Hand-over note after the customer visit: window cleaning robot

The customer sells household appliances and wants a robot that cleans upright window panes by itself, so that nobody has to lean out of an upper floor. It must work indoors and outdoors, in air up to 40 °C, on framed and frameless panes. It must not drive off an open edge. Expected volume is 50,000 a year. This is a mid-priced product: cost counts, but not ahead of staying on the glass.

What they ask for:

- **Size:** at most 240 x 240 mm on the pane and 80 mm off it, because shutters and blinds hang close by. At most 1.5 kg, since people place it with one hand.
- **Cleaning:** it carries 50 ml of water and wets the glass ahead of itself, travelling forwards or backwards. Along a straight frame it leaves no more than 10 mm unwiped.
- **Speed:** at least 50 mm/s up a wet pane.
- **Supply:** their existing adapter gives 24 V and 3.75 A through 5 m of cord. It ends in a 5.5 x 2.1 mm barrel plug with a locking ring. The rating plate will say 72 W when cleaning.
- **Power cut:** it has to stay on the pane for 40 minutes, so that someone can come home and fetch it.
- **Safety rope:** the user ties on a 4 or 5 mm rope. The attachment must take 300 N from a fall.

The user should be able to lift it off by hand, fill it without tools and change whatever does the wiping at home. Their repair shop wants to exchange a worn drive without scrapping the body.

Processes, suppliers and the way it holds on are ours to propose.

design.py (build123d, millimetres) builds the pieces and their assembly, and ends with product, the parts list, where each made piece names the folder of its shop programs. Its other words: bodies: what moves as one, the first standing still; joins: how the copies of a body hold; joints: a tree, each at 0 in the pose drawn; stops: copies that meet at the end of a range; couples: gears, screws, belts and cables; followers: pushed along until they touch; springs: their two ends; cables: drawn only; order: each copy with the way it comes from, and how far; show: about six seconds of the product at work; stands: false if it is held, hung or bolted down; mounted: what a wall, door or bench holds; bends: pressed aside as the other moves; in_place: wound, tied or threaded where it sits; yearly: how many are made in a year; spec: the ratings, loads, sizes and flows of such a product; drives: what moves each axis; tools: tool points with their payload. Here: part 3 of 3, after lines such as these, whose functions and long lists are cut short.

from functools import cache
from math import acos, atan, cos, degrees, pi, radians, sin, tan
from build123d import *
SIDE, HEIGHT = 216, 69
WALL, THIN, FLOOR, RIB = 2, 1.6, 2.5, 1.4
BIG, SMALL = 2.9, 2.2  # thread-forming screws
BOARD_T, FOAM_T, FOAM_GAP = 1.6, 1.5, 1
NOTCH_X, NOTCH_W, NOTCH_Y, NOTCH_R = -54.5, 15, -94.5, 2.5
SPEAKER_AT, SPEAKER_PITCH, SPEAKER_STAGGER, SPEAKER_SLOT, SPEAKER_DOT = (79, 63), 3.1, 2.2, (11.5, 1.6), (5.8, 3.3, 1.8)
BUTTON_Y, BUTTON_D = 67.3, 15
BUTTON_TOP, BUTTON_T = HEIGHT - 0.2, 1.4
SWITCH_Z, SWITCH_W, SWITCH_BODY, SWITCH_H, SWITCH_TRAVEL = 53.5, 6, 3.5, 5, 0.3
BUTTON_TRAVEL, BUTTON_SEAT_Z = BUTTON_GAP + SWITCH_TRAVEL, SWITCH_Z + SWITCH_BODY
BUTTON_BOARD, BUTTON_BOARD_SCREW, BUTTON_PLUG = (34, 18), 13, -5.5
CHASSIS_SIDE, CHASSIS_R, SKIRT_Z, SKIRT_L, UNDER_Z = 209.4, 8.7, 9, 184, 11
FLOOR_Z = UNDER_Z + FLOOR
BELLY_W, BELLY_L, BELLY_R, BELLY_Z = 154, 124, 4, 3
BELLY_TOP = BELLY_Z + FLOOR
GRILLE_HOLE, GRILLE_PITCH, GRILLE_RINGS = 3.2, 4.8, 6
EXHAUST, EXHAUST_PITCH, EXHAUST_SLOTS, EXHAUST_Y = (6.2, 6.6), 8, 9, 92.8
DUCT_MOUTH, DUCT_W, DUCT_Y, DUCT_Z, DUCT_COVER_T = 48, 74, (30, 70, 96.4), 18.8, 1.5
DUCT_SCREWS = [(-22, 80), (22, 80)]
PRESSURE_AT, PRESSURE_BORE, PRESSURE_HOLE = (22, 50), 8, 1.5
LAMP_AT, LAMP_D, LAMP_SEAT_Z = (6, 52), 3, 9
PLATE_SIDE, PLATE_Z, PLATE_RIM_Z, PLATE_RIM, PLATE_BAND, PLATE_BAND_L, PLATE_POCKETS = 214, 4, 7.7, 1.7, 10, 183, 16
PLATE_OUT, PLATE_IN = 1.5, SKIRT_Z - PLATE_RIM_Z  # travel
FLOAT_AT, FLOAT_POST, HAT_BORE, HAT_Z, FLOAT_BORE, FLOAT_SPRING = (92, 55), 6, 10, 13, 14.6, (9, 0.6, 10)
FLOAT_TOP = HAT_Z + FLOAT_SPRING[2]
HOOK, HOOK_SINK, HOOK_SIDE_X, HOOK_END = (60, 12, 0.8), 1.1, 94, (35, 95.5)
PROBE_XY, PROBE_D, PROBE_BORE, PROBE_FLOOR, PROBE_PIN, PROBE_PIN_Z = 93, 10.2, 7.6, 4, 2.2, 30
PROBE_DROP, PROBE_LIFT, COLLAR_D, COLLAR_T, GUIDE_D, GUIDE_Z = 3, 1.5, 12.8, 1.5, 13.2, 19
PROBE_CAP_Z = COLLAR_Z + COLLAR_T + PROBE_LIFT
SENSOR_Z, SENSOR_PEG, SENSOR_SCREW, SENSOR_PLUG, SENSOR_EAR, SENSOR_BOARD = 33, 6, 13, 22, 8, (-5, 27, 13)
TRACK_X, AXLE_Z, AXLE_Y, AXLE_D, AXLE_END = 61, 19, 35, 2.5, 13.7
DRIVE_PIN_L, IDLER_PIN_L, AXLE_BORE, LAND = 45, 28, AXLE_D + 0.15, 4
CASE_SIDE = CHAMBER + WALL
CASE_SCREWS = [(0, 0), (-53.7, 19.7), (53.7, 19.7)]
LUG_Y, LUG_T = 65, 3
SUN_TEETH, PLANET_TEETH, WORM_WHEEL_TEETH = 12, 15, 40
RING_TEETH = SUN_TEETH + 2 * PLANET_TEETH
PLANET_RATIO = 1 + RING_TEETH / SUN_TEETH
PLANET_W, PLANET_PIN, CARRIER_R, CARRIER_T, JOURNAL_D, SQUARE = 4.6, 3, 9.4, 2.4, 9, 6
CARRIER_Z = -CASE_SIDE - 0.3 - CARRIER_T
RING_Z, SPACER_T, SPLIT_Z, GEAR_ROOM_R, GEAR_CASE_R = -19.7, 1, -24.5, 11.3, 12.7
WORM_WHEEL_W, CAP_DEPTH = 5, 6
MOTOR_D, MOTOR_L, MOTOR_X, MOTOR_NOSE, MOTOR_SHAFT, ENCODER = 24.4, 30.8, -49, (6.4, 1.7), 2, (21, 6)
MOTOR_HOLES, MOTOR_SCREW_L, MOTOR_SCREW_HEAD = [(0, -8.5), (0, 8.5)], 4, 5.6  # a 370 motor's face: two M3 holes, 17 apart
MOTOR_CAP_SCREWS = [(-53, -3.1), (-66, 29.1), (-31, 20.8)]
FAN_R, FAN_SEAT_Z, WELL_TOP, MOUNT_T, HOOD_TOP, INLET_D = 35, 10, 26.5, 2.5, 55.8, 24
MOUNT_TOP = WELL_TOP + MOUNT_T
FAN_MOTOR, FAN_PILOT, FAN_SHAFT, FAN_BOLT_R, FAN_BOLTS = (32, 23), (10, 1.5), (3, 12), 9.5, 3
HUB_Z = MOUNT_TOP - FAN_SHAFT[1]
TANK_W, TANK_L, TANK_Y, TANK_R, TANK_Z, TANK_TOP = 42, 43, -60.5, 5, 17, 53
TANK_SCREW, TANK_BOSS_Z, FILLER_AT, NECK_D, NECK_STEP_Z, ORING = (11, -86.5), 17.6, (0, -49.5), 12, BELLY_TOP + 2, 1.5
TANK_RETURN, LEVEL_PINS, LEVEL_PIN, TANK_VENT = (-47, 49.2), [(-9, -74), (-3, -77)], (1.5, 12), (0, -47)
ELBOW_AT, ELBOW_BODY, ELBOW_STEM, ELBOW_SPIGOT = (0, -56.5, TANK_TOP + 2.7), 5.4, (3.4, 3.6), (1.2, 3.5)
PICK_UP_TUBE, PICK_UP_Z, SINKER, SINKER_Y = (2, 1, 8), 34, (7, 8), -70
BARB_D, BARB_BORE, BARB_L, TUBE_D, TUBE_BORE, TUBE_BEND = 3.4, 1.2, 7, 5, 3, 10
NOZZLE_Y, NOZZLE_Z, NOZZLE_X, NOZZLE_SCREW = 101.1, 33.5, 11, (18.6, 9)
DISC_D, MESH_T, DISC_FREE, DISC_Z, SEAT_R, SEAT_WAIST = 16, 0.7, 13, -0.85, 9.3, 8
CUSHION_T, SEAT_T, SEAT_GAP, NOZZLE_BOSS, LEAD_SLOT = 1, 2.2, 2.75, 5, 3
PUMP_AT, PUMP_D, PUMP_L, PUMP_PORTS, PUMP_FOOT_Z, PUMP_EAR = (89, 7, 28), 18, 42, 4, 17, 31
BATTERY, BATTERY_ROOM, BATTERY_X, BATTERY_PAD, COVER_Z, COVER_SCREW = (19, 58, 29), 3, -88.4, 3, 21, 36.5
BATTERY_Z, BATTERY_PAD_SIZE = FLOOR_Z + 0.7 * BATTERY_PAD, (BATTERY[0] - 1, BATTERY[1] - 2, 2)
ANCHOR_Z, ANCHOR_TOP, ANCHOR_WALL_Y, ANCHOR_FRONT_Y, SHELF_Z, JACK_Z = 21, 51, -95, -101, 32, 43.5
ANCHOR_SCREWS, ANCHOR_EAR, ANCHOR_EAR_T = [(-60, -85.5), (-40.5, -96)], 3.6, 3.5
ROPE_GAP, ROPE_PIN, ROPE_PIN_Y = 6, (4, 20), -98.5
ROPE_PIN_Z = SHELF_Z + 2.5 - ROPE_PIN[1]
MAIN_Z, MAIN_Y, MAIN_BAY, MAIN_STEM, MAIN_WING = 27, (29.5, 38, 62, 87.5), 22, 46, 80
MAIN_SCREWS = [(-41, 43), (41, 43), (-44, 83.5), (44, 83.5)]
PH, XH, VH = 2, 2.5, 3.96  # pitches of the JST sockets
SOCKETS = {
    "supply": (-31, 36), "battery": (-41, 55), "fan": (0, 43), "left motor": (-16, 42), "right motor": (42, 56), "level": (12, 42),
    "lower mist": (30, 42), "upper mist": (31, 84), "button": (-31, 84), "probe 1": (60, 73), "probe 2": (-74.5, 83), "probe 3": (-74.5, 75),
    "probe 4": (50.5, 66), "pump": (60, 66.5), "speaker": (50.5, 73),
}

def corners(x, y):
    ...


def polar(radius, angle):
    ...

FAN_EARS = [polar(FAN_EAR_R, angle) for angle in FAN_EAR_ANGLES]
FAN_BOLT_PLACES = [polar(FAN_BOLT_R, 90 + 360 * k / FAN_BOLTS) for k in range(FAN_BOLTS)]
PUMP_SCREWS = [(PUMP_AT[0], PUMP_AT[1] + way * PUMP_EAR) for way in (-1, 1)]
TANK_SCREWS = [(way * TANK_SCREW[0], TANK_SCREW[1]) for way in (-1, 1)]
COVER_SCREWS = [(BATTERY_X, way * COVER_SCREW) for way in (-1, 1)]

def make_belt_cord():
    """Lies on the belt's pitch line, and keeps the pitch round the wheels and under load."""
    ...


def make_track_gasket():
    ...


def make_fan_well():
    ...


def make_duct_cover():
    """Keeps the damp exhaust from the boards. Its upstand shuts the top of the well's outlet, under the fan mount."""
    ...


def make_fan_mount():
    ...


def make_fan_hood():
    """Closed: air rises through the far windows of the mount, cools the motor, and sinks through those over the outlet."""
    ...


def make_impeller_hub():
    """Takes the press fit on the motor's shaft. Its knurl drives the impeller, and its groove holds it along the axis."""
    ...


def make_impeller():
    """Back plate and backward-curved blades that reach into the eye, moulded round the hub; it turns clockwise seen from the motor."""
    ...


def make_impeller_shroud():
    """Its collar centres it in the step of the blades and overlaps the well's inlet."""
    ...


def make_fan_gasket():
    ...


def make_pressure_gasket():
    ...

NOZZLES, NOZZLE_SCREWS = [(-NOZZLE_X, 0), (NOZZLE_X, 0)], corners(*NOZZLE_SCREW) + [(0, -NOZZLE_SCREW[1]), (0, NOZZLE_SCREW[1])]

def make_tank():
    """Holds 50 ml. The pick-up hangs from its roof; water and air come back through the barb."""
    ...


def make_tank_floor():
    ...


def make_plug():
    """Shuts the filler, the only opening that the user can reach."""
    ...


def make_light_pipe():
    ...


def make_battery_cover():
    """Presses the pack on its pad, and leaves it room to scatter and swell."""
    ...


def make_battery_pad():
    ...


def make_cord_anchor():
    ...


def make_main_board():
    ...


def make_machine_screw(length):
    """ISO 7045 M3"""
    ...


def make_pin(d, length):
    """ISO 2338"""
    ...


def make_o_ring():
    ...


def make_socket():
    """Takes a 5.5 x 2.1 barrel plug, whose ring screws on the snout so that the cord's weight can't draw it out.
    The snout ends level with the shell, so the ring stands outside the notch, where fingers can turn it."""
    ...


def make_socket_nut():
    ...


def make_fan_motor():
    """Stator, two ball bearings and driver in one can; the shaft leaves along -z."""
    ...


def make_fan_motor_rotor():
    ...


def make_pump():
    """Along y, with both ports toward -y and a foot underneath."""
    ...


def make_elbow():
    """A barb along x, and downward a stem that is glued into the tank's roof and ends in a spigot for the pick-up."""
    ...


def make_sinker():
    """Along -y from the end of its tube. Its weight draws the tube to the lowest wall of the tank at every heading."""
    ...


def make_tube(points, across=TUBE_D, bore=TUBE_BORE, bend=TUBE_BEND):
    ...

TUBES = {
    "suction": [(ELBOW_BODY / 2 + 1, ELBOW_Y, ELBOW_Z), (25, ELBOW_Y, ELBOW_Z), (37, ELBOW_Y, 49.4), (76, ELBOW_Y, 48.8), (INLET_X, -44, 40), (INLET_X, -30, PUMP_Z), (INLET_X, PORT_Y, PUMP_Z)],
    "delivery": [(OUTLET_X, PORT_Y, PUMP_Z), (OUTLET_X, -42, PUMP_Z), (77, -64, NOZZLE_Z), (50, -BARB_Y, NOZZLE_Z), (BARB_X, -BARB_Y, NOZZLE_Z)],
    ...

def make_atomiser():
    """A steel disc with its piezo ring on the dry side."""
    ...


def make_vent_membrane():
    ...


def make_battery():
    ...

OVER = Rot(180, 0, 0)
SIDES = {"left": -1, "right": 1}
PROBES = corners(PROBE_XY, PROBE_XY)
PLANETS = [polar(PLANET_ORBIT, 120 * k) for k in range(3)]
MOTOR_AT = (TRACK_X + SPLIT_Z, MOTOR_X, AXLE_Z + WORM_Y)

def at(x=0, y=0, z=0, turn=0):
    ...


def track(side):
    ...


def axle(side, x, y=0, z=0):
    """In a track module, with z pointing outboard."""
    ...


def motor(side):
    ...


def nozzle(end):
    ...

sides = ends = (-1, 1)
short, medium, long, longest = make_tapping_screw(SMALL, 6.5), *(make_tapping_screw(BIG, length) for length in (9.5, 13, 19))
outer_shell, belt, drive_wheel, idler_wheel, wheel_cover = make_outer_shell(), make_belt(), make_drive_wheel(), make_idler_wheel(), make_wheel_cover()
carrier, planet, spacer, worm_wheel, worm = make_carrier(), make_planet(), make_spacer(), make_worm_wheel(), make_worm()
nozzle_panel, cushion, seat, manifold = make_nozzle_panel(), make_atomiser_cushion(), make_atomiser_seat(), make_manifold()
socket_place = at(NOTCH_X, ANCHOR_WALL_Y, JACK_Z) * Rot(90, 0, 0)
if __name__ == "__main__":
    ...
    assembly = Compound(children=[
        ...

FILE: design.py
        *[motor(side) * Pos(x, y) * make_machine_screw(MOTOR_SCREW_L) for side in sides for x, y in MOTOR_HOLES],  # Track motor screw
        *[axle(side, -AXLE_Y) * worm_wheel for side in sides],  # Worm wheel
        *[axle(side, -AXLE_Y, 0, RING_Z - SPACER_T) * spacer for side in sides],  # Gear spacer
        *[axle(side, x - AXLE_Y, y, CARRIER_Z - 0.1 - PLANET_W) * planet for side in sides for x, y in PLANETS],  # Planet gear
        *[axle(side, -AXLE_Y) * carrier for side in sides],  # Planet carrier
        *[axle(side, -AXLE_Y, 0, AXLE_END - DRIVE_PIN_L) * make_pin(AXLE_D, DRIVE_PIN_L) for side in sides],  # Drive axle
        *[axle(side, AXLE_Y, 0, AXLE_END - IDLER_PIN_L) * make_pin(AXLE_D, IDLER_PIN_L) for side in sides],  # Idler axle
        *[axle(side, -AXLE_Y) * drive_wheel for side in sides],  # Drive wheel
        *[axle(side, AXLE_Y) * idler_wheel for side in sides],  # Idler wheel
        *[axle(side, end * AXLE_Y) * wheel_cover for side in sides for end in ends],  # Wheel cover
        *[track(side) * belt for side in sides],  # Track belt
        *[track(side) * make_belt_cord() for side in sides],  # Belt cord
        *[axle(side, x, y, SPLIT_Z - CAP_DEPTH) * OVER * long for side in sides for x, y in MOTOR_CAP_SCREWS],  # Motor cap screw
        *[axle(side, x, y, CASE_SIDE) * longest for side in sides for x, y in CASE_SCREWS],  # Track shell screw
        *[at(side * TRACK_X, 0, BELLY_TOP) * make_track_gasket() for side in sides],  # Track gasket
        *[at(side * TRACK_X, end * LUG_Y, AXLE_Z + LUG_T) * medium for side in sides for end in ends],  # Track screw
        at(z=FAN_SEAT_Z) * make_fan_gasket(),  # Fan gasket-1
        at() * make_fan_well(),  # Fan well-1
        at() * make_duct_cover(),  # Duct cover-1
        *[at(x, y, DUCT_Z + DUCT_COVER_T) * short for x, y in DUCT_SCREWS],  # Duct screw
        at() * make_fan_mount(),  # Fan mount-1
        at() * make_fan_hood(),  # Fan hood-1
        at(z=MOUNT_TOP) * make_fan_motor(),  # Fan motor-1
        at(z=MOUNT_TOP) * make_fan_motor_rotor(),  # Fan motor rotor-1
        at(z=HUB_Z) * make_impeller_hub(),  # Impeller hub-1
        at() * make_impeller(),  # Impeller-1
        at() * make_impeller_shroud(),  # Impeller shroud-1
        *[at(x, y, WELL_TOP) * OVER * make_machine_screw(6) for x, y in FAN_BOLT_PLACES],  # Fan motor screw
        *[at(x, y, MOUNT_TOP + WALL) * long for x, y in FAN_EARS],  # Fan screw
        at() * make_tank(),  # Water tank-1
        at() * make_tank_floor(),  # Tank floor-1
        at(*FILLER_AT, (BELLY_TOP + NECK_STEP_Z) / 2) * make_o_ring(),  # Filler O-ring-1
        *[at(x, y, TANK_TOP + 3 - LEVEL_PIN[1]) * make_pin(*LEVEL_PIN) for x, y in LEVEL_PINS],  # Level pin
        at(*TANK_VENT, TANK_TOP) * make_vent_membrane(),  # Vent membrane-1
        at(*ELBOW_AT) * make_elbow(),  # Elbow-1
        at() * make_tube(TUBES["pick-up"], *PICK_UP_TUBE),  # Pick-up tube-1
        at(0, SINKER_Y, PICK_UP_Z) * make_sinker(),  # Sinker-1
        *[at(x, y, TANK_BOSS_Z + THIN) * short for x, y in TANK_SCREWS],  # Tank screw
        at(*FILLER_AT, BELLY_Z, 180) * make_plug(),  # Plug-1
        at(*PUMP_AT) * make_pump(),  # Water pump-1
        *[at(x, y, PUMP_FOOT_Z + 1.5) * short for x, y in PUMP_SCREWS],  # Pump screw
        at() * make_tube(TUBES["suction"]),  # Suction tube-1
        at() * make_tube(TUBES["delivery"]),  # Delivery tube-1
        at() * make_tube(TUBES["link"]),  # Link tube-1
        at() * make_tube(TUBES["return"]),  # Return tube-1
        *[nozzle(end) * nozzle_panel for end in ends],  # Nozzle panel
        *[nozzle(end) * cushion for end in ends],  # Atomiser cushion
        *[nozzle(end) * Pos(x, y, DISC_Z) * make_atomiser() for end in ends for x, y in NOZZLES],  # Atomiser
        *[nozzle(end) * Pos(0, 0, DISC_Z) * seat for end in ends],  # Atomiser seat
        *[nozzle(end) * manifold for end in ends],  # Manifold
        *[nozzle(end) * Pos(x, y, -NOZZLE_BOSS - 1.5) * OVER * short for end in ends for x, y in NOZZLE_SCREWS],  # Manifold screw
        at(BATTERY_X, 0, FLOOR_Z) * make_battery_pad(),  # Battery pad-1
        at(BATTERY_X, 0, BATTERY_Z) * make_battery(),  # Battery-1
        at(BATTERY_X) * make_battery_cover(),  # Battery cover-1
        *[at(x, y, COVER_Z + WALL) * medium for x, y in COVER_SCREWS],  # Cover screw

        at() * make_cord_anchor(),  # Cord anchor-1
        *[at(x, y, ANCHOR_Z + ANCHOR_EAR_T) * medium for x, y in ANCHOR_SCREWS],  # Anchor screw
        at(NOTCH_X, ROPE_PIN_Y, ROPE_PIN_Z) * make_pin(*ROPE_PIN),  # Rope pin-1
        socket_place * make_socket(),  # Supply socket-1
        socket_place * Pos(0, 0, -WALL) * OVER * make_socket_nut(),  # Socket nut-1
        at(*LAMP_AT) * make_light_pipe(),  # Light pipe-1
        at(*PRESSURE_AT, MAIN_Z - FOAM_GAP) * make_pressure_gasket(),  # Pressure gasket-1
        at(z=MAIN_Z) * make_main_board(),  # Main board-1
        *[at(x, y, MAIN_Z + BOARD_T) * medium for x, y in MAIN_SCREWS],  # Main board screw
    ])


def spot(x, y, z):
    """A point of the robot's frame, on the upright robot."""
    return [x, -z, y + SIDE / 2]


def way(x, y, z):
    return [x, -z, y]


def copies(name, *numbers):
    return [f"{name}-{number}" for number in (range(1, numbers[0] + 1) if len(numbers) == 1 else numbers)]


def put(names, direction=None, travel=40):
    step = {"put": [names] if isinstance(names, str) else names}
    return step | {"from": way(*direction), "travel": travel} if direction else step


def made(name, material, finish, **more):
    return {name: {"folder": name.lower().replace(" ", "_"), "material": material, "finish": finish, **more}}


def bought(names, what, **more):
    return {name: {"bought": what, **more} for name in ([names] if isinstance(names, str) else names)}


def lead(cores, d, *points, plug=(PH, 0), far=0):
    """A bundle of wires from corner to corner. cores: their colours; plug: the step from pin to pin where it starts; far: that step along X where it ends."""
    points, colours = [Vector(point) for point in points], cores.split()
    runs = [(b - a).normalized() for a, b in zip(points, points[1:])]
    spread = d / 2 / sin(pi / len(colours)) if len(colours) > 1 else 0
    wires = []
    for number, colour in enumerate(colours):
        aside = Vector(*polar(spread, 360 * number / len(colours)))
        pin = number - (len(colours) - 1) / 2
        through = [(points[0] + Vector(*plug) * pin, runs[0])]
        for point, before, after in zip(points[1:], runs, runs[1:]):
            angle = before.get_angle(after)
            back = (3.6 * d + spread) * tan(radians(angle / 2))
            through.append((point - before * back + aside, before))
            aside = aside.rotate(Axis((0, 0, 0), before.cross(after)), angle)
            through.append((point + after * back + aside, after))
        through.append((points[-1] + (Vector(far * pin, 0) if far else aside), runs[-1]))
        wires.append({"d": d, "finish": f"{colour} rubber", "through": [["frame", [round(v, 2) for v in spot(*point)], [round(v, 3) for v in way(*run)]] for point, run in through]})
    return wires


def rise(socket, height, shift=0):
    """From a socket of the main board straight up."""
    x, y = SOCKETS[socket]
    return (x + shift, y, MAIN_Z + BOARD_T), (x + shift, y, height)


def to_sensor(number, height):
    x, y = PROBES[number - 1]
    y -= SENSOR_PLUG if y > 0 else -SENSOR_PLUG
    return (x, y, height), (x, y, SENSOR_Z + BOARD_T)


def to_encoder(side, height):
    x, y = side * MOTOR_AT[0], MOTOR_X - MOTOR_L - ENCODER[1] + 2
    return (x, y, height), (x, y, MOTOR_AT[2] + ENCODER[0] / 2)


def to_atomiser(x, end, height):
    y = end * (NOZZLE_Y + DISC_Z + 0.2)
    return (x, y, height), (x, y, NOZZLE_Z + DISC_FREE / 2)


UP, DOWN = (0, 0, 1), (0, 0, -1)
SENSOR_CORES, MOTOR_CORES = "white black red", "yellow white red black blue green"
BLACK, GREY = "#161616 plastic", "#3b3e41 plastic"


def track_bodies(name, n):
    """The wheel covers aren't keyed: the belt drags them round with their wheels"""
    return {
        f"{name} track": [f"Drive wheel-{n}", f"Wheel cover-{2 * n - 1}", f"Planet carrier-{n}"],
        f"{name} idler": [f"Idler wheel-{n}", f"Wheel cover-{2 * n}"],
        f"{name} sun": [f"Worm wheel-{n}"],
        f"{name} rotor": [f"Track motor rotor-{n}", f"Worm-{n}", f"Worm bearing inner ring-{n}"],
        **{f"{name} planet {k}": [f"Planet gear-{3 * n - 3 + k}"] for k in (1, 2, 3)},
    }


def track_joints(name):
    side = SIDES[name]

    def hinge(body, point, axis=(-1, 0, 0), on="frame"):
        return {"name": f"{name} {body}", "type": "hinge", "on": on, "moves": f"{name} {body}", "at": spot(*point), "axis": way(*axis)}

    return [
        hinge("track", (side * TRACK_X, -AXLE_Y, AXLE_Z)),
        hinge("idler", (side * TRACK_X, AXLE_Y, AXLE_Z)),
        hinge("sun", (side * MOTOR_AT[0], -AXLE_Y, AXLE_Z)),
        hinge("rotor", (side * MOTOR_AT[0], *MOTOR_AT[1:]), (0, 1, 0)),
        *[hinge(f"planet {k}", (side * (TRACK_X + CARRIER_Z - PLANET_W / 2), y - AXLE_Y, z + AXLE_Z), on=f"{name} track") for k, (y, z) in enumerate(PLANETS, 1)],
    ]


def track_couples(name, n):
    ring, sun, first = f"Inner shell {name}-1", f"Worm wheel-{n}", f"Planet gear-{3 * n - 2}"
    return [
        {"follows": f"{name} idler", "drive": f"{name} track", "between": [f"Idler wheel-{n}", f"Drive wheel-{n}"], "belt": f"Track belt-{n}"},
        *[{"follows": f"{name} planet {k}", "drive": f"{name} track", "ratio": -RING_TEETH / PLANET_TEETH, "between": [f"Planet gear-{3 * n - 3 + k}", ring], "planet": True} for k in (1, 2, 3)],
        {"follows": f"{name} sun", "drive": f"{name} track", "ratio": PLANET_RATIO, "between": [sun, first], "planet": True},
        {"follows": f"{name} rotor", "drive": f"{name} sun", "ratio": -WORM_WHEEL_TEETH, "between": [f"Worm-{n}", sun]},
    ]


def track_order(name, n):
    """A module goes in as one unit, and the workshop changes it so. Worm, gears and pins get 1 g of PTFE grease for plastics before the cap goes on."""
    inboard, outboard, three = (-SIDES[name], 0, 0), (SIDES[name], 0, 0), (3 * n - 2, 3 * n - 1, 3 * n)
    return {"group": f"{name} track module", "steps": [
        put(f"Inner shell {name}-1"),
        put(f"Planet carrier-{n}", inboard),
        put(copies("Planet gear", *three), inboard, 20),
        put(f"Gear spacer-{n}", inboard, 20),
        put(f"Worm wheel-{n}", inboard, 20),
        {"group": f"{name} motor", "steps": [
            put([f"Track motor-{n}", f"Track motor rotor-{n}"]),
            put(copies("Track motor screw", 2 * n - 1, 2 * n), (0, 1, 0), 30),
            put(f"Worm-{n}", (0, 1, 0), 25),
            put([f"Worm bearing inner ring-{n}", f"Worm bearing outer ring-{n}"], (0, 1, 0), 10),
        ]},
        put(f"@{name} motor", inboard, 30),
        put(f"Motor cap {name}-1", inboard, 20),
        put(copies("Motor cap screw", *three), inboard, 20),
        put([f"Drive axle-{n}", f"Idler axle-{n}"], outboard, 50),
        put([f"Drive wheel-{n}", f"Idler wheel-{n}"], outboard, 30),
        {"group": f"{name} belt", "steps": [put(f"Belt cord-{n}"), {"put": [f"Track belt-{n}"], "in_place": "poured"}]},
        put(f"@{name} belt", outboard, 30),
        put(copies("Wheel cover", 2 * n - 1, 2 * n), outboard, 15),
        put(f"Outer shell-{n}", outboard, 20),
        put(copies("Track shell screw", *three), outboard, 25),
    ]}


def nozzle_order(n, end):
    inward = (0, -end, 0)
    return {"group": f"nozzles {n}", "steps": [
        put(f"Nozzle panel-{n}"),
        put(f"Atomiser cushion-{n}", inward, 15),
        put(copies("Atomiser", 2 * n - 1, 2 * n), inward, 15),
        put(f"Atomiser seat-{n}", inward, 15),
        put(f"Manifold-{n}", inward, 15),
        put(copies("Manifold screw", *range(6 * n - 5, 6 * n + 1)), inward, 15),
    ]}


product = {
    "name": "Window cleaning robot",
    "yearly": 50000,
    "pieces": {
        **made("Chassis", "PC-ABS", GREY),
        **made("Shell", "PC-ABS", BLACK),
        **made("Centre panel", "ABS", "#242424 plastic"),
        **made("Grip core", "TPU", BLACK, flexible=True),  # 95 Shore A
        **made("Grip wrap", "leather", "#b8682a leather", flexible=True),
        **made("Button cap", "ABS", BLACK),
        **made("End cap", "ABS", BLACK),
        **made("Button", "PC", "#e2e2e2 plastic"),
        **made("Button spring", "stainless steel 304", "stainless steel"),
        **made("Pad plate", "PC-ABS", GREY),
        **made("Plate seal", "silicone", "dark grey rubber", flexible=True),  # 40 Shore A
        **made("Plate spring", "stainless steel 304", "stainless steel"),
        **made("Cloth", "fabric", "grey fabric"),  # hemmed microfibre, as thick as it is when pressed on the glass
        **made("Corner bumper", "acetal (POM)", GREY),
        **made("Edge probe", "acetal (POM)", BLACK),
        **made("Probe spring", "stainless steel 304", "stainless steel"),
        **made("Probe cap", "ABS", BLACK),
        **made("Inner shell left", "PA6-GF30", "dark grey plastic"),
        **made("Inner shell right", "PA6-GF30", "dark grey plastic"),
        **made("Motor cap left", "PA6-GF30", "dark grey plastic"),
        **made("Motor cap right", "PA6-GF30", "dark grey plastic"),
        **made("Outer shell", "PA6-GF30", "dark grey plastic"),
        **made("Worm", "brass C360", "brass"),  # it runs in PTFE grease, which is left out
        **made("Worm wheel", "acetal (POM)", "white plastic"),
        **made("Gear spacer", "acetal (POM)", "white plastic"),
        **made("Planet gear", "PA6", "#e6dfc8 plastic"),
        **made("Planet carrier", "acetal (POM)", "white plastic"),
        **made("Drive wheel", "acetal (POM)", "light grey plastic"),
        **made("Idler wheel", "acetal (POM)", "light grey plastic"),
        **made("Wheel cover", "acetal (POM)", "light grey plastic"),
        **made("Track belt", "rubber EPDM", "black rubber"),  # its cord draws in by 0.5 % in the cure, so it goes on stretched; drawn as fitted
        **made("Track gasket", "foam", "black foam"),
        **made("Fan gasket", "foam", "black foam"),
        **made("Fan well", "PC-ABS", "grey plastic"),
        **made("Duct cover", "PC-ABS", "grey plastic"),
        **made("Fan mount", "PA6-GF30", "grey plastic"),  # bears the motor's hot face
        **made("Fan hood", "PC-ABS", "grey plastic"),
        **made("Impeller hub", "brass C360", "brass"),
        **made("Impeller", "PA6-GF30", "#e6dfc8 plastic"),
        **made("Impeller shroud", "PA6-GF30", "#e6dfc8 plastic"),
        **made("Water tank", "ABS", "#cfe0e8 plastic"),
        **made("Tank floor", "ABS", "#cfe0e8 plastic"),
        **made("Plug", "silicone", "grey rubber"),
        **made("Nozzle panel", "ABS", BLACK),
        **made("Atomiser cushion", "silicone", "white rubber"),
        **made("Atomiser seat", "silicone", "white rubber"),
        **made("Manifold", "ABS", "#cfe0e8 plastic"),
        **made("Battery pad", "foam", "black foam"),
        **made("Battery cover", "PC-ABS V0", "grey plastic"),
        **made("Cord anchor", "PA6-GF30", BLACK),
        **made("Light pipe", "PC", "clear"),
        **made("Pressure gasket", "foam", "black foam"),
        **made("Main board", "FR4", "green"),  # the boards are lacquered against damp, but for sockets and barometer
        **made("Button board", "FR4", "green"),
        **made("Sensor board", "FR4", "green"),
        **bought(["Track motor"], "370 brushed DC motor 24 V 4 W 7200 rpm with Hall encoder and suppression capacitors, knurled through shaft", finish="zinc steel", material="steel", grams=38,
                 threads=[{"male": False, "d": 3, "pitch": 0.5, "from": [x, y, 0], "to": [x, y, -MOTOR_SCREW_L - 0.7]} for x, y in MOTOR_HOLES]),
        **bought(["Track motor rotor"], "370 brushed DC motor 24 V 4 W 7200 rpm with Hall encoder and suppression capacitors, knurled through shaft", finish="steel", material="steel", grams=18),
        **bought(["Worm bearing inner ring", "Worm bearing outer ring"], "ball bearing MR62ZZ 2 x 6 x 2.5", finish="steel", material="bearing steel 100Cr6"),
        **bought("Belt cord", "endless woven polyester cord ply 240 x 13 x 0.8, dipped for rubber", finish="#c9b98f fabric", material="fabric", grams=2),
        **bought(["Fan motor"], "brushless DC fan motor 24 V 55 W 25000 rpm with built-in current-limiting driver and Hall speed sensor, knurled through shaft", finish="aluminium", material="steel", grams=66,
                 threads=[{"male": False, "d": 3, "pitch": 0.5, "from": [x, y, 0], "to": [x, y, 4.5]} for x, y in FAN_BOLT_PLACES]),
        **bought(["Fan motor rotor"], "brushless DC fan motor 24 V 55 W 25000 rpm with built-in current-limiting driver and Hall speed sensor, knurled through shaft", finish="steel", material="steel", grams=17),
        **bought("Water pump", "micro diaphragm water pump 24 V 1.5 W 30 ml/min with foot", finish="white plastic", material="ABS", grams=22),
        **bought("Atomiser", "ultrasonic mesh atomiser disc 16 mm 110 kHz 1.5 W", finish="stainless steel", material="stainless steel 316", grams=1),
        **bought("Elbow", "reducing tube elbow 3 to 1 mm", finish="white plastic", material="ABS", grams=0.3),
        **bought("Pick-up tube", "silicone tube 1 x 2", finish="white rubber", material="silicone", tube=PICK_UP_TUBE[0]),
        **bought("Sinker", "pick-up weight 7 x 8 for 1 mm tube", finish="stainless steel", material="stainless steel 316", grams=2.2),
        **bought(["Suction tube", "Delivery tube", "Link tube", "Return tube"], "silicone tube 3 x 5", finish="white rubber", material="silicone", tube=TUBE_D),
        **bought("Vent membrane", "self-adhesive vent membrane 8 mm on a polyester backing", finish="white plastic", material="PET", grams=0.1),
        **bought("Battery", "lithium battery pack 14.8 V 0.65 Ah 15C with protection board and thermistor", finish="blue plastic", material="PVC", grams=70),
        **bought("Speaker", "speaker 20 mm 8 ohm 1 W with adhesive ring", finish="zinc steel", material="steel", grams=3),
        **bought(["Switch", "Switch plunger"], "tactile switch 6 x 6 x 5 with return spring", finish="black plastic", material="PA6", grams=0.2),
        **bought("Photo interrupter", "slotted photo interrupter 7.4 x 3.4 x 5.4, 3.4 mm gap", finish="black plastic", material="PC", grams=0.2),
        **bought(["Hook strip", "Loop strip"], "low-profile hook-and-loop tape 12 mm, 1.6 mm when closed: self-adhesive moulded hooks and sew-on knitted loops", finish="black fabric", material="fabric", grams=0.5),
        **bought("Seam thread", "polyester sewing thread 0.6 mm", finish="#dcc49a fabric", material="fabric", grams=0.1),
        **bought("Supply socket", "locking DC socket 5.5 x 2.1, 30 V 5 A, with flatted M8 neck and long snout", finish="blackened steel", material="brass C360", grams=5,
                 threads=[{"male": True, "d": 8, "pitch": 1, "from": [0, 0, 0], "to": [0, 0, -8]}]),  # the snout, M8 x 0.75, takes the ring of the adapter's plug
        **bought("Socket nut", "ISO4035 M8x1"),
        **bought("Filler O-ring", f"ORING {NECK_D}x{ORING}"),
        **bought("Drive axle", f"ISO2338 {AXLE_D}x{DRIVE_PIN_L}", material="stainless steel 304"),
        **bought("Idler axle", f"ISO2338 {AXLE_D}x{IDLER_PIN_L}", material="stainless steel 304"),
        **bought("Rope pin", "ISO2338 {}x{}".format(*ROPE_PIN), material="stainless steel 304"),
        **bought("Level pin", "ISO2338 {}x{}".format(*LEVEL_PIN), material="stainless steel 316"),
        **bought("Fan motor screw", "ISO7045 M3x6"),  # with a nylon locking patch
        **bought("Track motor screw", f"ISO7045 M3x{MOTOR_SCREW_L}"),
        **bought("Plate screw", "stainless flange-head screw for plastics 2.9 x 9.5, flange 9", finish="stainless steel", material="stainless steel 304", grams=1.1,
                 threads=[{"male": True, "d": BIG, "pitch": -1.3, "from": [0, 0, 0], "to": [0, 0, -9.5]}]),
        **bought(["Grip screw", "Button board screw", "Bumper screw", "Tank screw", "Pump screw", "Manifold screw", "Duct screw"], "TAPPING 2.2x6.5"),
        **bought(["Shell screw", "Track screw", "Cover screw", "Anchor screw", "Main board screw"], "TAPPING 2.9x9.5"),
        **bought(["Motor cap screw", "Fan screw"], "TAPPING 2.9x13"),
        **bought(["Track shell screw", "Sensor screw"], "TAPPING 2.9x19"),
    },
    "bodies": {
        "frame": ["Chassis-1"],
        **track_bodies("left", 1),
        **track_bodies("right", 2),
        "fan": ["Fan motor rotor-1", "Impeller hub-1", "Impeller-1", "Impeller shroud-1"],
        "pad plate": ["Pad plate-1", "Cloth-1", *copies("Hook strip", 6), *copies("Loop strip", 6)],
        **{f"probe {n}": [f"Edge probe-{n}"] for n in (1, 2, 3, 4)},
        "button": ["Button-1"],
        "switch": ["Switch plunger-1"],
    },
    "joins": [
        ["Centre panel-1", "Shell-1", "glue"],  # by double-sided tape
        ["Grip wrap-1", "Grip core-1", "glue"],
        *[[thread, "Grip wrap-1", "sew"] for thread in copies("Seam thread", 2)],
        ["Speaker-1", "Shell-1", "glue"],
        ["Switch-1", "Button board-1", "solder"],
        *[[f"Photo interrupter-{n}", f"Sensor board-{n}", "solder"] for n in (1, 2, 3, 4)],
        *[[strip, "Pad plate-1", "glue"] for strip in copies("Hook strip", 6)],
        *[[strip, "Cloth-1", "sew"] for strip in copies("Loop strip", 6)],
        ["Plate seal-1", "Chassis-1", "press"],
        *[[f"{piece}-{n}", f"Track motor rotor-{n}", "press"] for n in (1, 2) for piece in ("Worm", "Worm bearing inner ring")],
        *[[f"Track belt-{n}", f"Belt cord-{n}", "overmould"] for n in (1, 2)],
        *[[gasket, "Chassis-1", "glue"] for gasket in ("Track gasket-1", "Track gasket-2", "Fan gasket-1", "Pressure gasket-1", "Battery pad-1")],
        ["Impeller shroud-1", "Impeller-1", "weld"],  # ultrasonic, on ridges that melt away, and then balanced
        ["Impeller-1", "Impeller hub-1", "overmould"],
        ["Impeller hub-1", "Fan motor rotor-1", "press"],
        ["Tank floor-1", "Water tank-1", "weld"],  # ultrasonic, on a ridge that melts away
        *[[pin, "Water tank-1", "glue"] for pin in copies("Level pin", 2)],
        ["Vent membrane-1", "Water tank-1", "glue"],
        ["Plug-1", "Tank floor-1", "press"],
        ["Elbow-1", "Water tank-1", "glue"],
        ["Light pipe-1", "Chassis-1", "glue"],
        # The tubes are stretched over their spigots
        *[[f"{tube} tube-1", end, "press"] for tube, both in {
            "Pick-up": ("Sinker-1", "Elbow-1"), "Suction": ("Elbow-1", "Water pump-1"), "Delivery": ("Water pump-1", "Manifold-1"), "Link": ("Manifold-1", "Manifold-2"), "Return": ("Manifold-2", "Water tank-1"),
        }.items() for end in both],
    ],
    "joints": [
        *track_joints("left"),
        *track_joints("right"),
        {"name": "fan", "type": "hinge", "on": "frame", "moves": "fan", "at": spot(0, 0, MOUNT_TOP), "axis": way(*DOWN)},
        {"name": "pad plate", "type": "slide", "on": "frame", "moves": "pad plate", "at": spot(0, 0, PLATE_Z), "axis": way(*UP), "range": [-PLATE_OUT, round(PLATE_IN, 1)]},
        *[{"name": f"probe {n}", "type": "slide", "on": "frame", "moves": f"probe {n}", "at": spot(x, y, GUIDE_Z), "axis": way(*UP), "range": [-PROBE_DROP, PROBE_LIFT]} for n, (x, y) in enumerate(PROBES, 1)],
        {"name": "button", "type": "slide", "on": "frame", "moves": "button", "at": spot(0, BUTTON_Y, HEIGHT), "axis": way(*DOWN), "range": [0, BUTTON_TRAVEL]},
        {"name": "switch", "type": "slide", "on": "frame", "moves": "switch", "at": spot(0, BUTTON_Y, BUTTON_SEAT_Z), "axis": way(*DOWN), "range": [0, SWITCH_TRAVEL]},
    ],
    "stops": [
        {"joint": "pad plate", "at": -PLATE_OUT, "between": ["Pad plate-1", "Plate screw-1"]},
        {"joint": "pad plate", "at": round(PLATE_IN, 1), "between": ["Pad plate-1", "Chassis-1"]},
        *[{"joint": f"probe {n}", "at": -PROBE_DROP, "between": [f"Edge probe-{n}", "Chassis-1"]} for n in (1, 2, 3, 4)],
        *[{"joint": f"probe {n}", "at": PROBE_LIFT, "between": [f"Edge probe-{n}", f"Probe cap-{n}"]} for n in (1, 2, 3, 4)],
        {"joint": "button", "at": 0, "between": ["Button-1", "Button cap-1"]},
        {"joint": "button", "at": BUTTON_TRAVEL, "between": ["Button-1", "Switch plunger-1"]},
        {"joint": "switch", "at": SWITCH_TRAVEL, "between": ["Switch plunger-1", "Switch-1"]},
    ],
    "followers": [{"joint": "switch", "between": ["Switch plunger-1", "Button-1"], "toward": -1}],
    "couples": [*track_couples("left", 1), *track_couples("right", 2)],
    "drives": [
        *[{"joint": f"{name} track", "by": [f"Track motor-{n}", f"Track motor rotor-{n}"], "rated": 0.3, "peak": 0.8, "speed": 240} for n, name in enumerate(SIDES, 1)],
        {"joint": "fan", "by": ["Fan motor-1", "Fan motor rotor-1"], "rated": 0.016, "peak": 0.03, "speed": 150000},
    ],
    "tools": [{"on": "Cloth-1", "at": spot(0, HOOK_END[1], 0), "payload_kg": 0.05}],  # the cloth does the work; the payload is the water, which rides in the tank
    "bends": [["Plate seal-1", "Pad plate-1"]],
    "springs": [
        *[{"copy": f"Plate spring-{n}", "from": ["pad plate", spot(x, y, HAT_Z)], "to": ["frame", spot(x, y, FLOAT_TOP)]} for n, (x, y) in enumerate(corners(*FLOAT_AT), 1)],
        *[{"copy": f"Probe spring-{n}", "from": [f"probe {n}", spot(x, y, PROBE_FLOOR)], "to": ["frame", spot(x, y, PROBE_CAP_Z)]} for n, (x, y) in enumerate(PROBES, 1)],
        {"copy": "Button spring-1", "from": ["frame", spot(0, BUTTON_Y, BUTTON_SEAT_Z)], "to": ["button", spot(0, BUTTON_Y, BUTTON_TOP - BUTTON_T)]},
    ],
    # Rails, all on the main board:
    #   VIN from a 24 V 3.75 A adapter, through socket, supply lead and fuse F1. Cleaning takes 3 A, and a push against a frame 3.5 A.
    #   VBAT 14.8 V from the pack, which charger U2 fills at 0.24 A while the fan rests; its lead also carries the thermistor.
    #   VM, 23.5 V from VIN through D2, and 20.7 V at least behind a long cord. In a power cut it is 19.8 V from the pack, through the self-holding switch Q2 and converter U11:
    #   that keeps 1.9 kPa and 43 N on the tracks, with 3.5 A from the pack at most.  +3V3, 0.6 A, from VM through U3.
    # Loads and inputs:
    #   Fan motor on VM, held to 2.3 A by its built-in driver: four-core fan lead with PWM and speed signal.
    #   Track motors, 0.2 A (0.5 A at most) from bridges U4 and U5, whose shunts the controller reads, and their encoders on +3V3: a six-core lead each.
    #   Atomisers, a pair on each of bridges U6 and U7, of which the leading one works: two cores each.  Pump, 0.06 A through Q1: twin lead.
    #   Four edge sensors on +3V3: a three-core lead each.  Button and its lamp: four cores.  Speaker on U8, and the level pins: two cores each.
    #   A short press of the button stops the tracks. Only a long press stops the fan, which holds the robot on the pane.
    #   The tracks start only when each probe has read an edge in the hand and then the glass. The level pins are read while the robot heads up.
    #   These rules and the dosing of the pump are left to the controller's firmware, which isn't given
    # The leads of button and speaker have a loop each, so that the shell can be tipped open. Plug housings and ties are left out
    "cables": [
        *lead("red black", 1.6, *rise("supply", 48), (-56, 20, 48), (-56, -58, 48), (NOTCH_X, -72, JACK_Z), (NOTCH_X, ANCHOR_WALL_Y + 13, JACK_Z), plug=(VH, 0)),
        *lead("black white red", 1.4, *rise("battery", 48), (-81.5, 42, 48), (-81.5, 42, 18), (-81.5, BATTERY[1] / 2, 18), plug=(0, VH)),
        *lead("red black blue yellow", 1.3, *rise("fan", 43), (-16, 35, 43), (-43, 18, 43), (-44, 0, 45), (-44, 0, MOUNT_TOP + 3.3), (-FAN_MOTOR[0] / 2, 0, MOUNT_TOP + 3.3), plug=(XH, 0)),
        *lead(MOTOR_CORES, 0.9, *rise("left motor", 54), (-MOTOR_AT[0], 18, 54), *to_encoder(-1, 54)),
        *lead(MOTOR_CORES, 0.9, *rise("right motor", 54), (42, -40, 54), *to_encoder(1, 54), plug=(0, PH)),
        *lead(SENSOR_CORES, 0.8, *rise("probe 1", 45.5), *to_sensor(1, 47), far=PH),
        *lead(SENSOR_CORES, 0.8, *rise("probe 2", 48), *to_sensor(2, 48), far=PH),
        *lead(SENSOR_CORES, 0.8, *rise("probe 3", 46), (-66, 40, 46), (-66, -45, 46), *to_sensor(3, 48), far=-PH),
        *lead(SENSOR_CORES, 0.8, *rise("probe 4", 48), (62, 46, 48), (98, 44, 48), (98, -55, 48), *to_sensor(4, 48), far=-PH),
        *lead("black red", 0.9, *rise("pump", 45.5), (68, 50, 45.5), (PUMP_AT[0], 39, 45.5), (PUMP_AT[0], 39, PUMP_AT[2]), (PUMP_AT[0], PUMP_AT[1] + PUMP_L / 2, PUMP_AT[2]), plug=(XH, 0)),
        *lead("black red", 0.8, *rise("speaker", 51), (22, 76, 51), (22, 65.5, 51), (54, 64.5, 51), (63, SPEAKER_AT[1], 47.6), (SPEAKER_AT[0] - 6, SPEAKER_AT[1], 47.6)),
        *lead("white red black green", 0.8, *rise("button", 42), (-62, 78, 42), (-60, 66, 42), (-25, 64, 42), (0, BUTTON_Y + BUTTON_PLUG, 37), (0, BUTTON_Y + BUTTON_PLUG, SWITCH_Z - BOARD_T), far=PH),
        *[wire for side in (-1, 1) for wire in lead("blue white", 0.6, *rise("upper mist", 47, PH * side), *to_atomiser(side * NOZZLE_X, 1, 47), far=1)],
        *[wire for side in (-1, 1) for wire in lead("blue white", 0.6, *rise("lower mist", 56.5, PH * side), (37.5 + side, 20, 56.5), (37.5 + side, -66 - side, 56.5), (side * NOZZLE_X + 4, -82, 56), *to_atomiser(side * NOZZLE_X, -1, 48), far=1)],
        *[wire for side, (x, y) in zip((1, -1), LEVEL_PINS) for wire in lead("yellow", 0.8, *rise("level", 57, side), (-25 + side, 25 - side, 57), (-25 + side, -45, 57), (x - 12, y, 55.2), (x - LEVEL_PIN[0] / 2, y, 55.2))],
    ],
    "order": [
        put("Chassis-1"),
        put(["Track gasket-1", "Track gasket-2", "Fan gasket-1", "Battery pad-1", "Light pipe-1"], UP),
        put(copies("Corner bumper", 4), DOWN, 20),
        put(copies("Bumper screw", 4), UP),
        put("Rope pin-1", UP),
        put("Cord anchor-1", UP),
        put(copies("Anchor screw", 2), UP),
        put("Supply socket-1", (0, -1, 0), 20),
        put("Socket nut-1", (0, 1, 0), 15),
        track_order("left", 1),
        put("@left track module", UP, 55),
        track_order("right", 2),
        put("@right track module", UP, 55),
        put(copies("Track screw", 4), UP),
        {"group": "tank", "steps": [
            put("Water tank-1"),
            put([*copies("Level pin", 2), "Vent membrane-1", "Elbow-1"], UP, 15),
            {"group": "pick-up", "steps": [put("Pick-up tube-1"), put("Sinker-1", (0, -1, 0), 10)]},
            put("@pick-up", DOWN),
            put("Tank floor-1", DOWN, 20),
            put("Filler O-ring-1", DOWN, 15),
        ]},
        put("@tank", UP, 55),
        put(copies("Tank screw", 2), UP, 45),
        put("Fan well-1", UP, 50),
        put("Duct cover-1", UP),
        put([*copies("Duct screw", 2), "Pressure gasket-1"], UP),
        {"group": "fan unit", "steps": [
            put("Fan mount-1"),
            put(["Fan motor-1", "Fan motor rotor-1"], UP, 20),
            put(copies("Fan motor screw", 3), DOWN, 20),
            {"group": "impeller", "steps": [put("Impeller hub-1"), put("Impeller-1", UP, 15), put("Impeller shroud-1", DOWN, 10)]},
            put("@impeller", DOWN, 20),
        ]},
        put("@fan unit", UP, 45),
        put("Fan hood-1", UP),
        put(copies("Fan screw", 4), UP),
        put(copies("Edge probe", 4), UP, 45),
        put(copies("Probe spring", 4), UP),
        put(copies("Probe cap", 4), UP, 30),
        *[step for n in (1, 2, 3, 4) for step in ({"group": f"sensor {n}", "steps": [put(f"Sensor board-{n}"), put(f"Photo interrupter-{n}", DOWN, 10)]}, put(f"@sensor {n}", UP, 25))],
        put(copies("Sensor screw", 4), UP, 30),
        put("Battery-1", UP),
        put("Battery cover-1", UP),
        put(copies("Cover screw", 2), UP),
        put("Water pump-1", UP),
        put(copies("Pump screw", 2), UP),
        put("Main board-1", UP),
        put(copies("Main board screw", 4), UP),
        nozzle_order(1, -1),
        put("@nozzles 1", UP),
        nozzle_order(2, 1),
        put("@nozzles 2", UP),
        # The tubes are bent into place and pushed on
        {"put": ["Delivery tube-1", "Suction tube-1", "Link tube-1", "Return tube-1"], "in_place": "threaded"},
        {"group": "top", "steps": [
            put("Shell-1"),
            put("Centre panel-1", UP, 15),
            # The wrap is stitched flat, and then folded round the glued core
            {"group": "grip", "steps": [put("Grip core-1"), {"put": ["Grip wrap-1"], "in_place": "wound"}, {"put": copies("Seam thread", 2), "in_place": "threaded"}]},
            put("@grip", UP, 15),
            {"group": "button cap", "steps": [put("Button cap-1"), put("Button-1", DOWN, 15)]},
            put("@button cap", UP, 20),
            put("End cap-1", UP, 15),
            put(copies("Grip screw", 4), DOWN, 50),
            put("Button spring-1", DOWN, 45),
            {"group": "button board", "steps": [put("Button board-1"), put(["Switch-1", "Switch plunger-1"], UP, 10)]},
            put("@button board", DOWN, 45),
            put(copies("Button board screw", 2), DOWN, 45),
            put("Speaker-1", DOWN),
        ]},
        put("@top", UP, 50),
        put(copies("Shell screw", 4), DOWN, 50),
        put("Plate seal-1", DOWN, 15),
        put(copies("Plate spring", 4), DOWN, 25),
        put("Pad plate-1", DOWN, 20),
        put(copies("Plate screw", 4), DOWN, 20),
        put("Plug-1", DOWN, 15),
        {"group": "cloth", "steps": [put("Cloth-1"), put(copies("Loop strip", 6), UP, 10), put(copies("Hook strip", 6), UP, 10)]},
        put("@cloth", DOWN, 15),
    ],
    "show": [
        {"move": {"button": BUTTON_TRAVEL, "pad plate": -PLATE_OUT, **{f"probe {n}": -PROBE_DROP for n in (1, 2, 3, 4)}}, "seconds": 0.3},
        {"move": {"button": 0, "fan": 720, "pad plate": 0, **{f"probe {n}": 0 for n in (1, 2, 3, 4)}}, "seconds": 0.7},
        {"move": {"left track": 360, "right track": 360, "fan": 2160}, "seconds": 1.5, "steady": True},
        {"move": {"probe 1": -PROBE_DROP, "probe 2": -PROBE_DROP, "fan": 2520}, "seconds": 0.4, "steady": True},
        {"move": {"left track": 270, "right track": 270, "probe 1": 0, "probe 2": 0, "fan": 3060}, "seconds": 0.6, "steady": True},
        {"move": {"left track": 560, "right track": -20, "fan": 4320}, "seconds": 1.3, "steady": True},
        {"move": {"left track": 830, "right track": 250, "fan": 5400}, "seconds": 1.2, "steady": True},
    ],
    # Nothing is fixed to the pane: 76 N of suction inside the bellows press it there, 67 N of them on the tracks. The pane also holds plate and probes at 0
    # The cloth bears 16 N, from the plate's springs and its own vacuum. So a climb takes 21 N, or 0.2 N m on each track, at a friction of 0.32.
    "stands": False,
    "mounted": copies("Track belt", 2),
    "spec": {
        "size": [SIDE, HEIGHT, SIDE],
        "grams": 1300,
        "volts": 24,  # from an adapter, which is left out with its cord, the rope and the remote control
        "watts": 72,
        "rpm": 25000,
        "use": "window, indoor and outdoor",
        "loads": [
            {"on": "Rope pin-1", "newtons": 300, "way": way(0, -1, 0)},  # a fall of 1 m on 5 m of rope
            {"on": "Grip core-1", "newtons": 76, "way": way(*UP)},  # a pull against the suction
            *[{"joint": f"{name} track", "newton_metres": 0.3} for name in SIDES],
        ],
        "flows": [
            {"of": "air", "bar": 0.028, "in": spot(GRILLE_PITCH, 0, BELLY_Z + 1), "out": spot(0, EXHAUST_Y, UNDER_Z + 1), "bore": 3},
            *[{"of": "water", "bar": 0.1, "in": spot(*FILLER_AT, TANK_Z), "out": spot(NOZZLE_X, end * (NOZZLE_Y + DISC_Z - 0.1), NOZZLE_Z), "bore": 0.7} for end in (-1, 1)],
        ],
    },
}
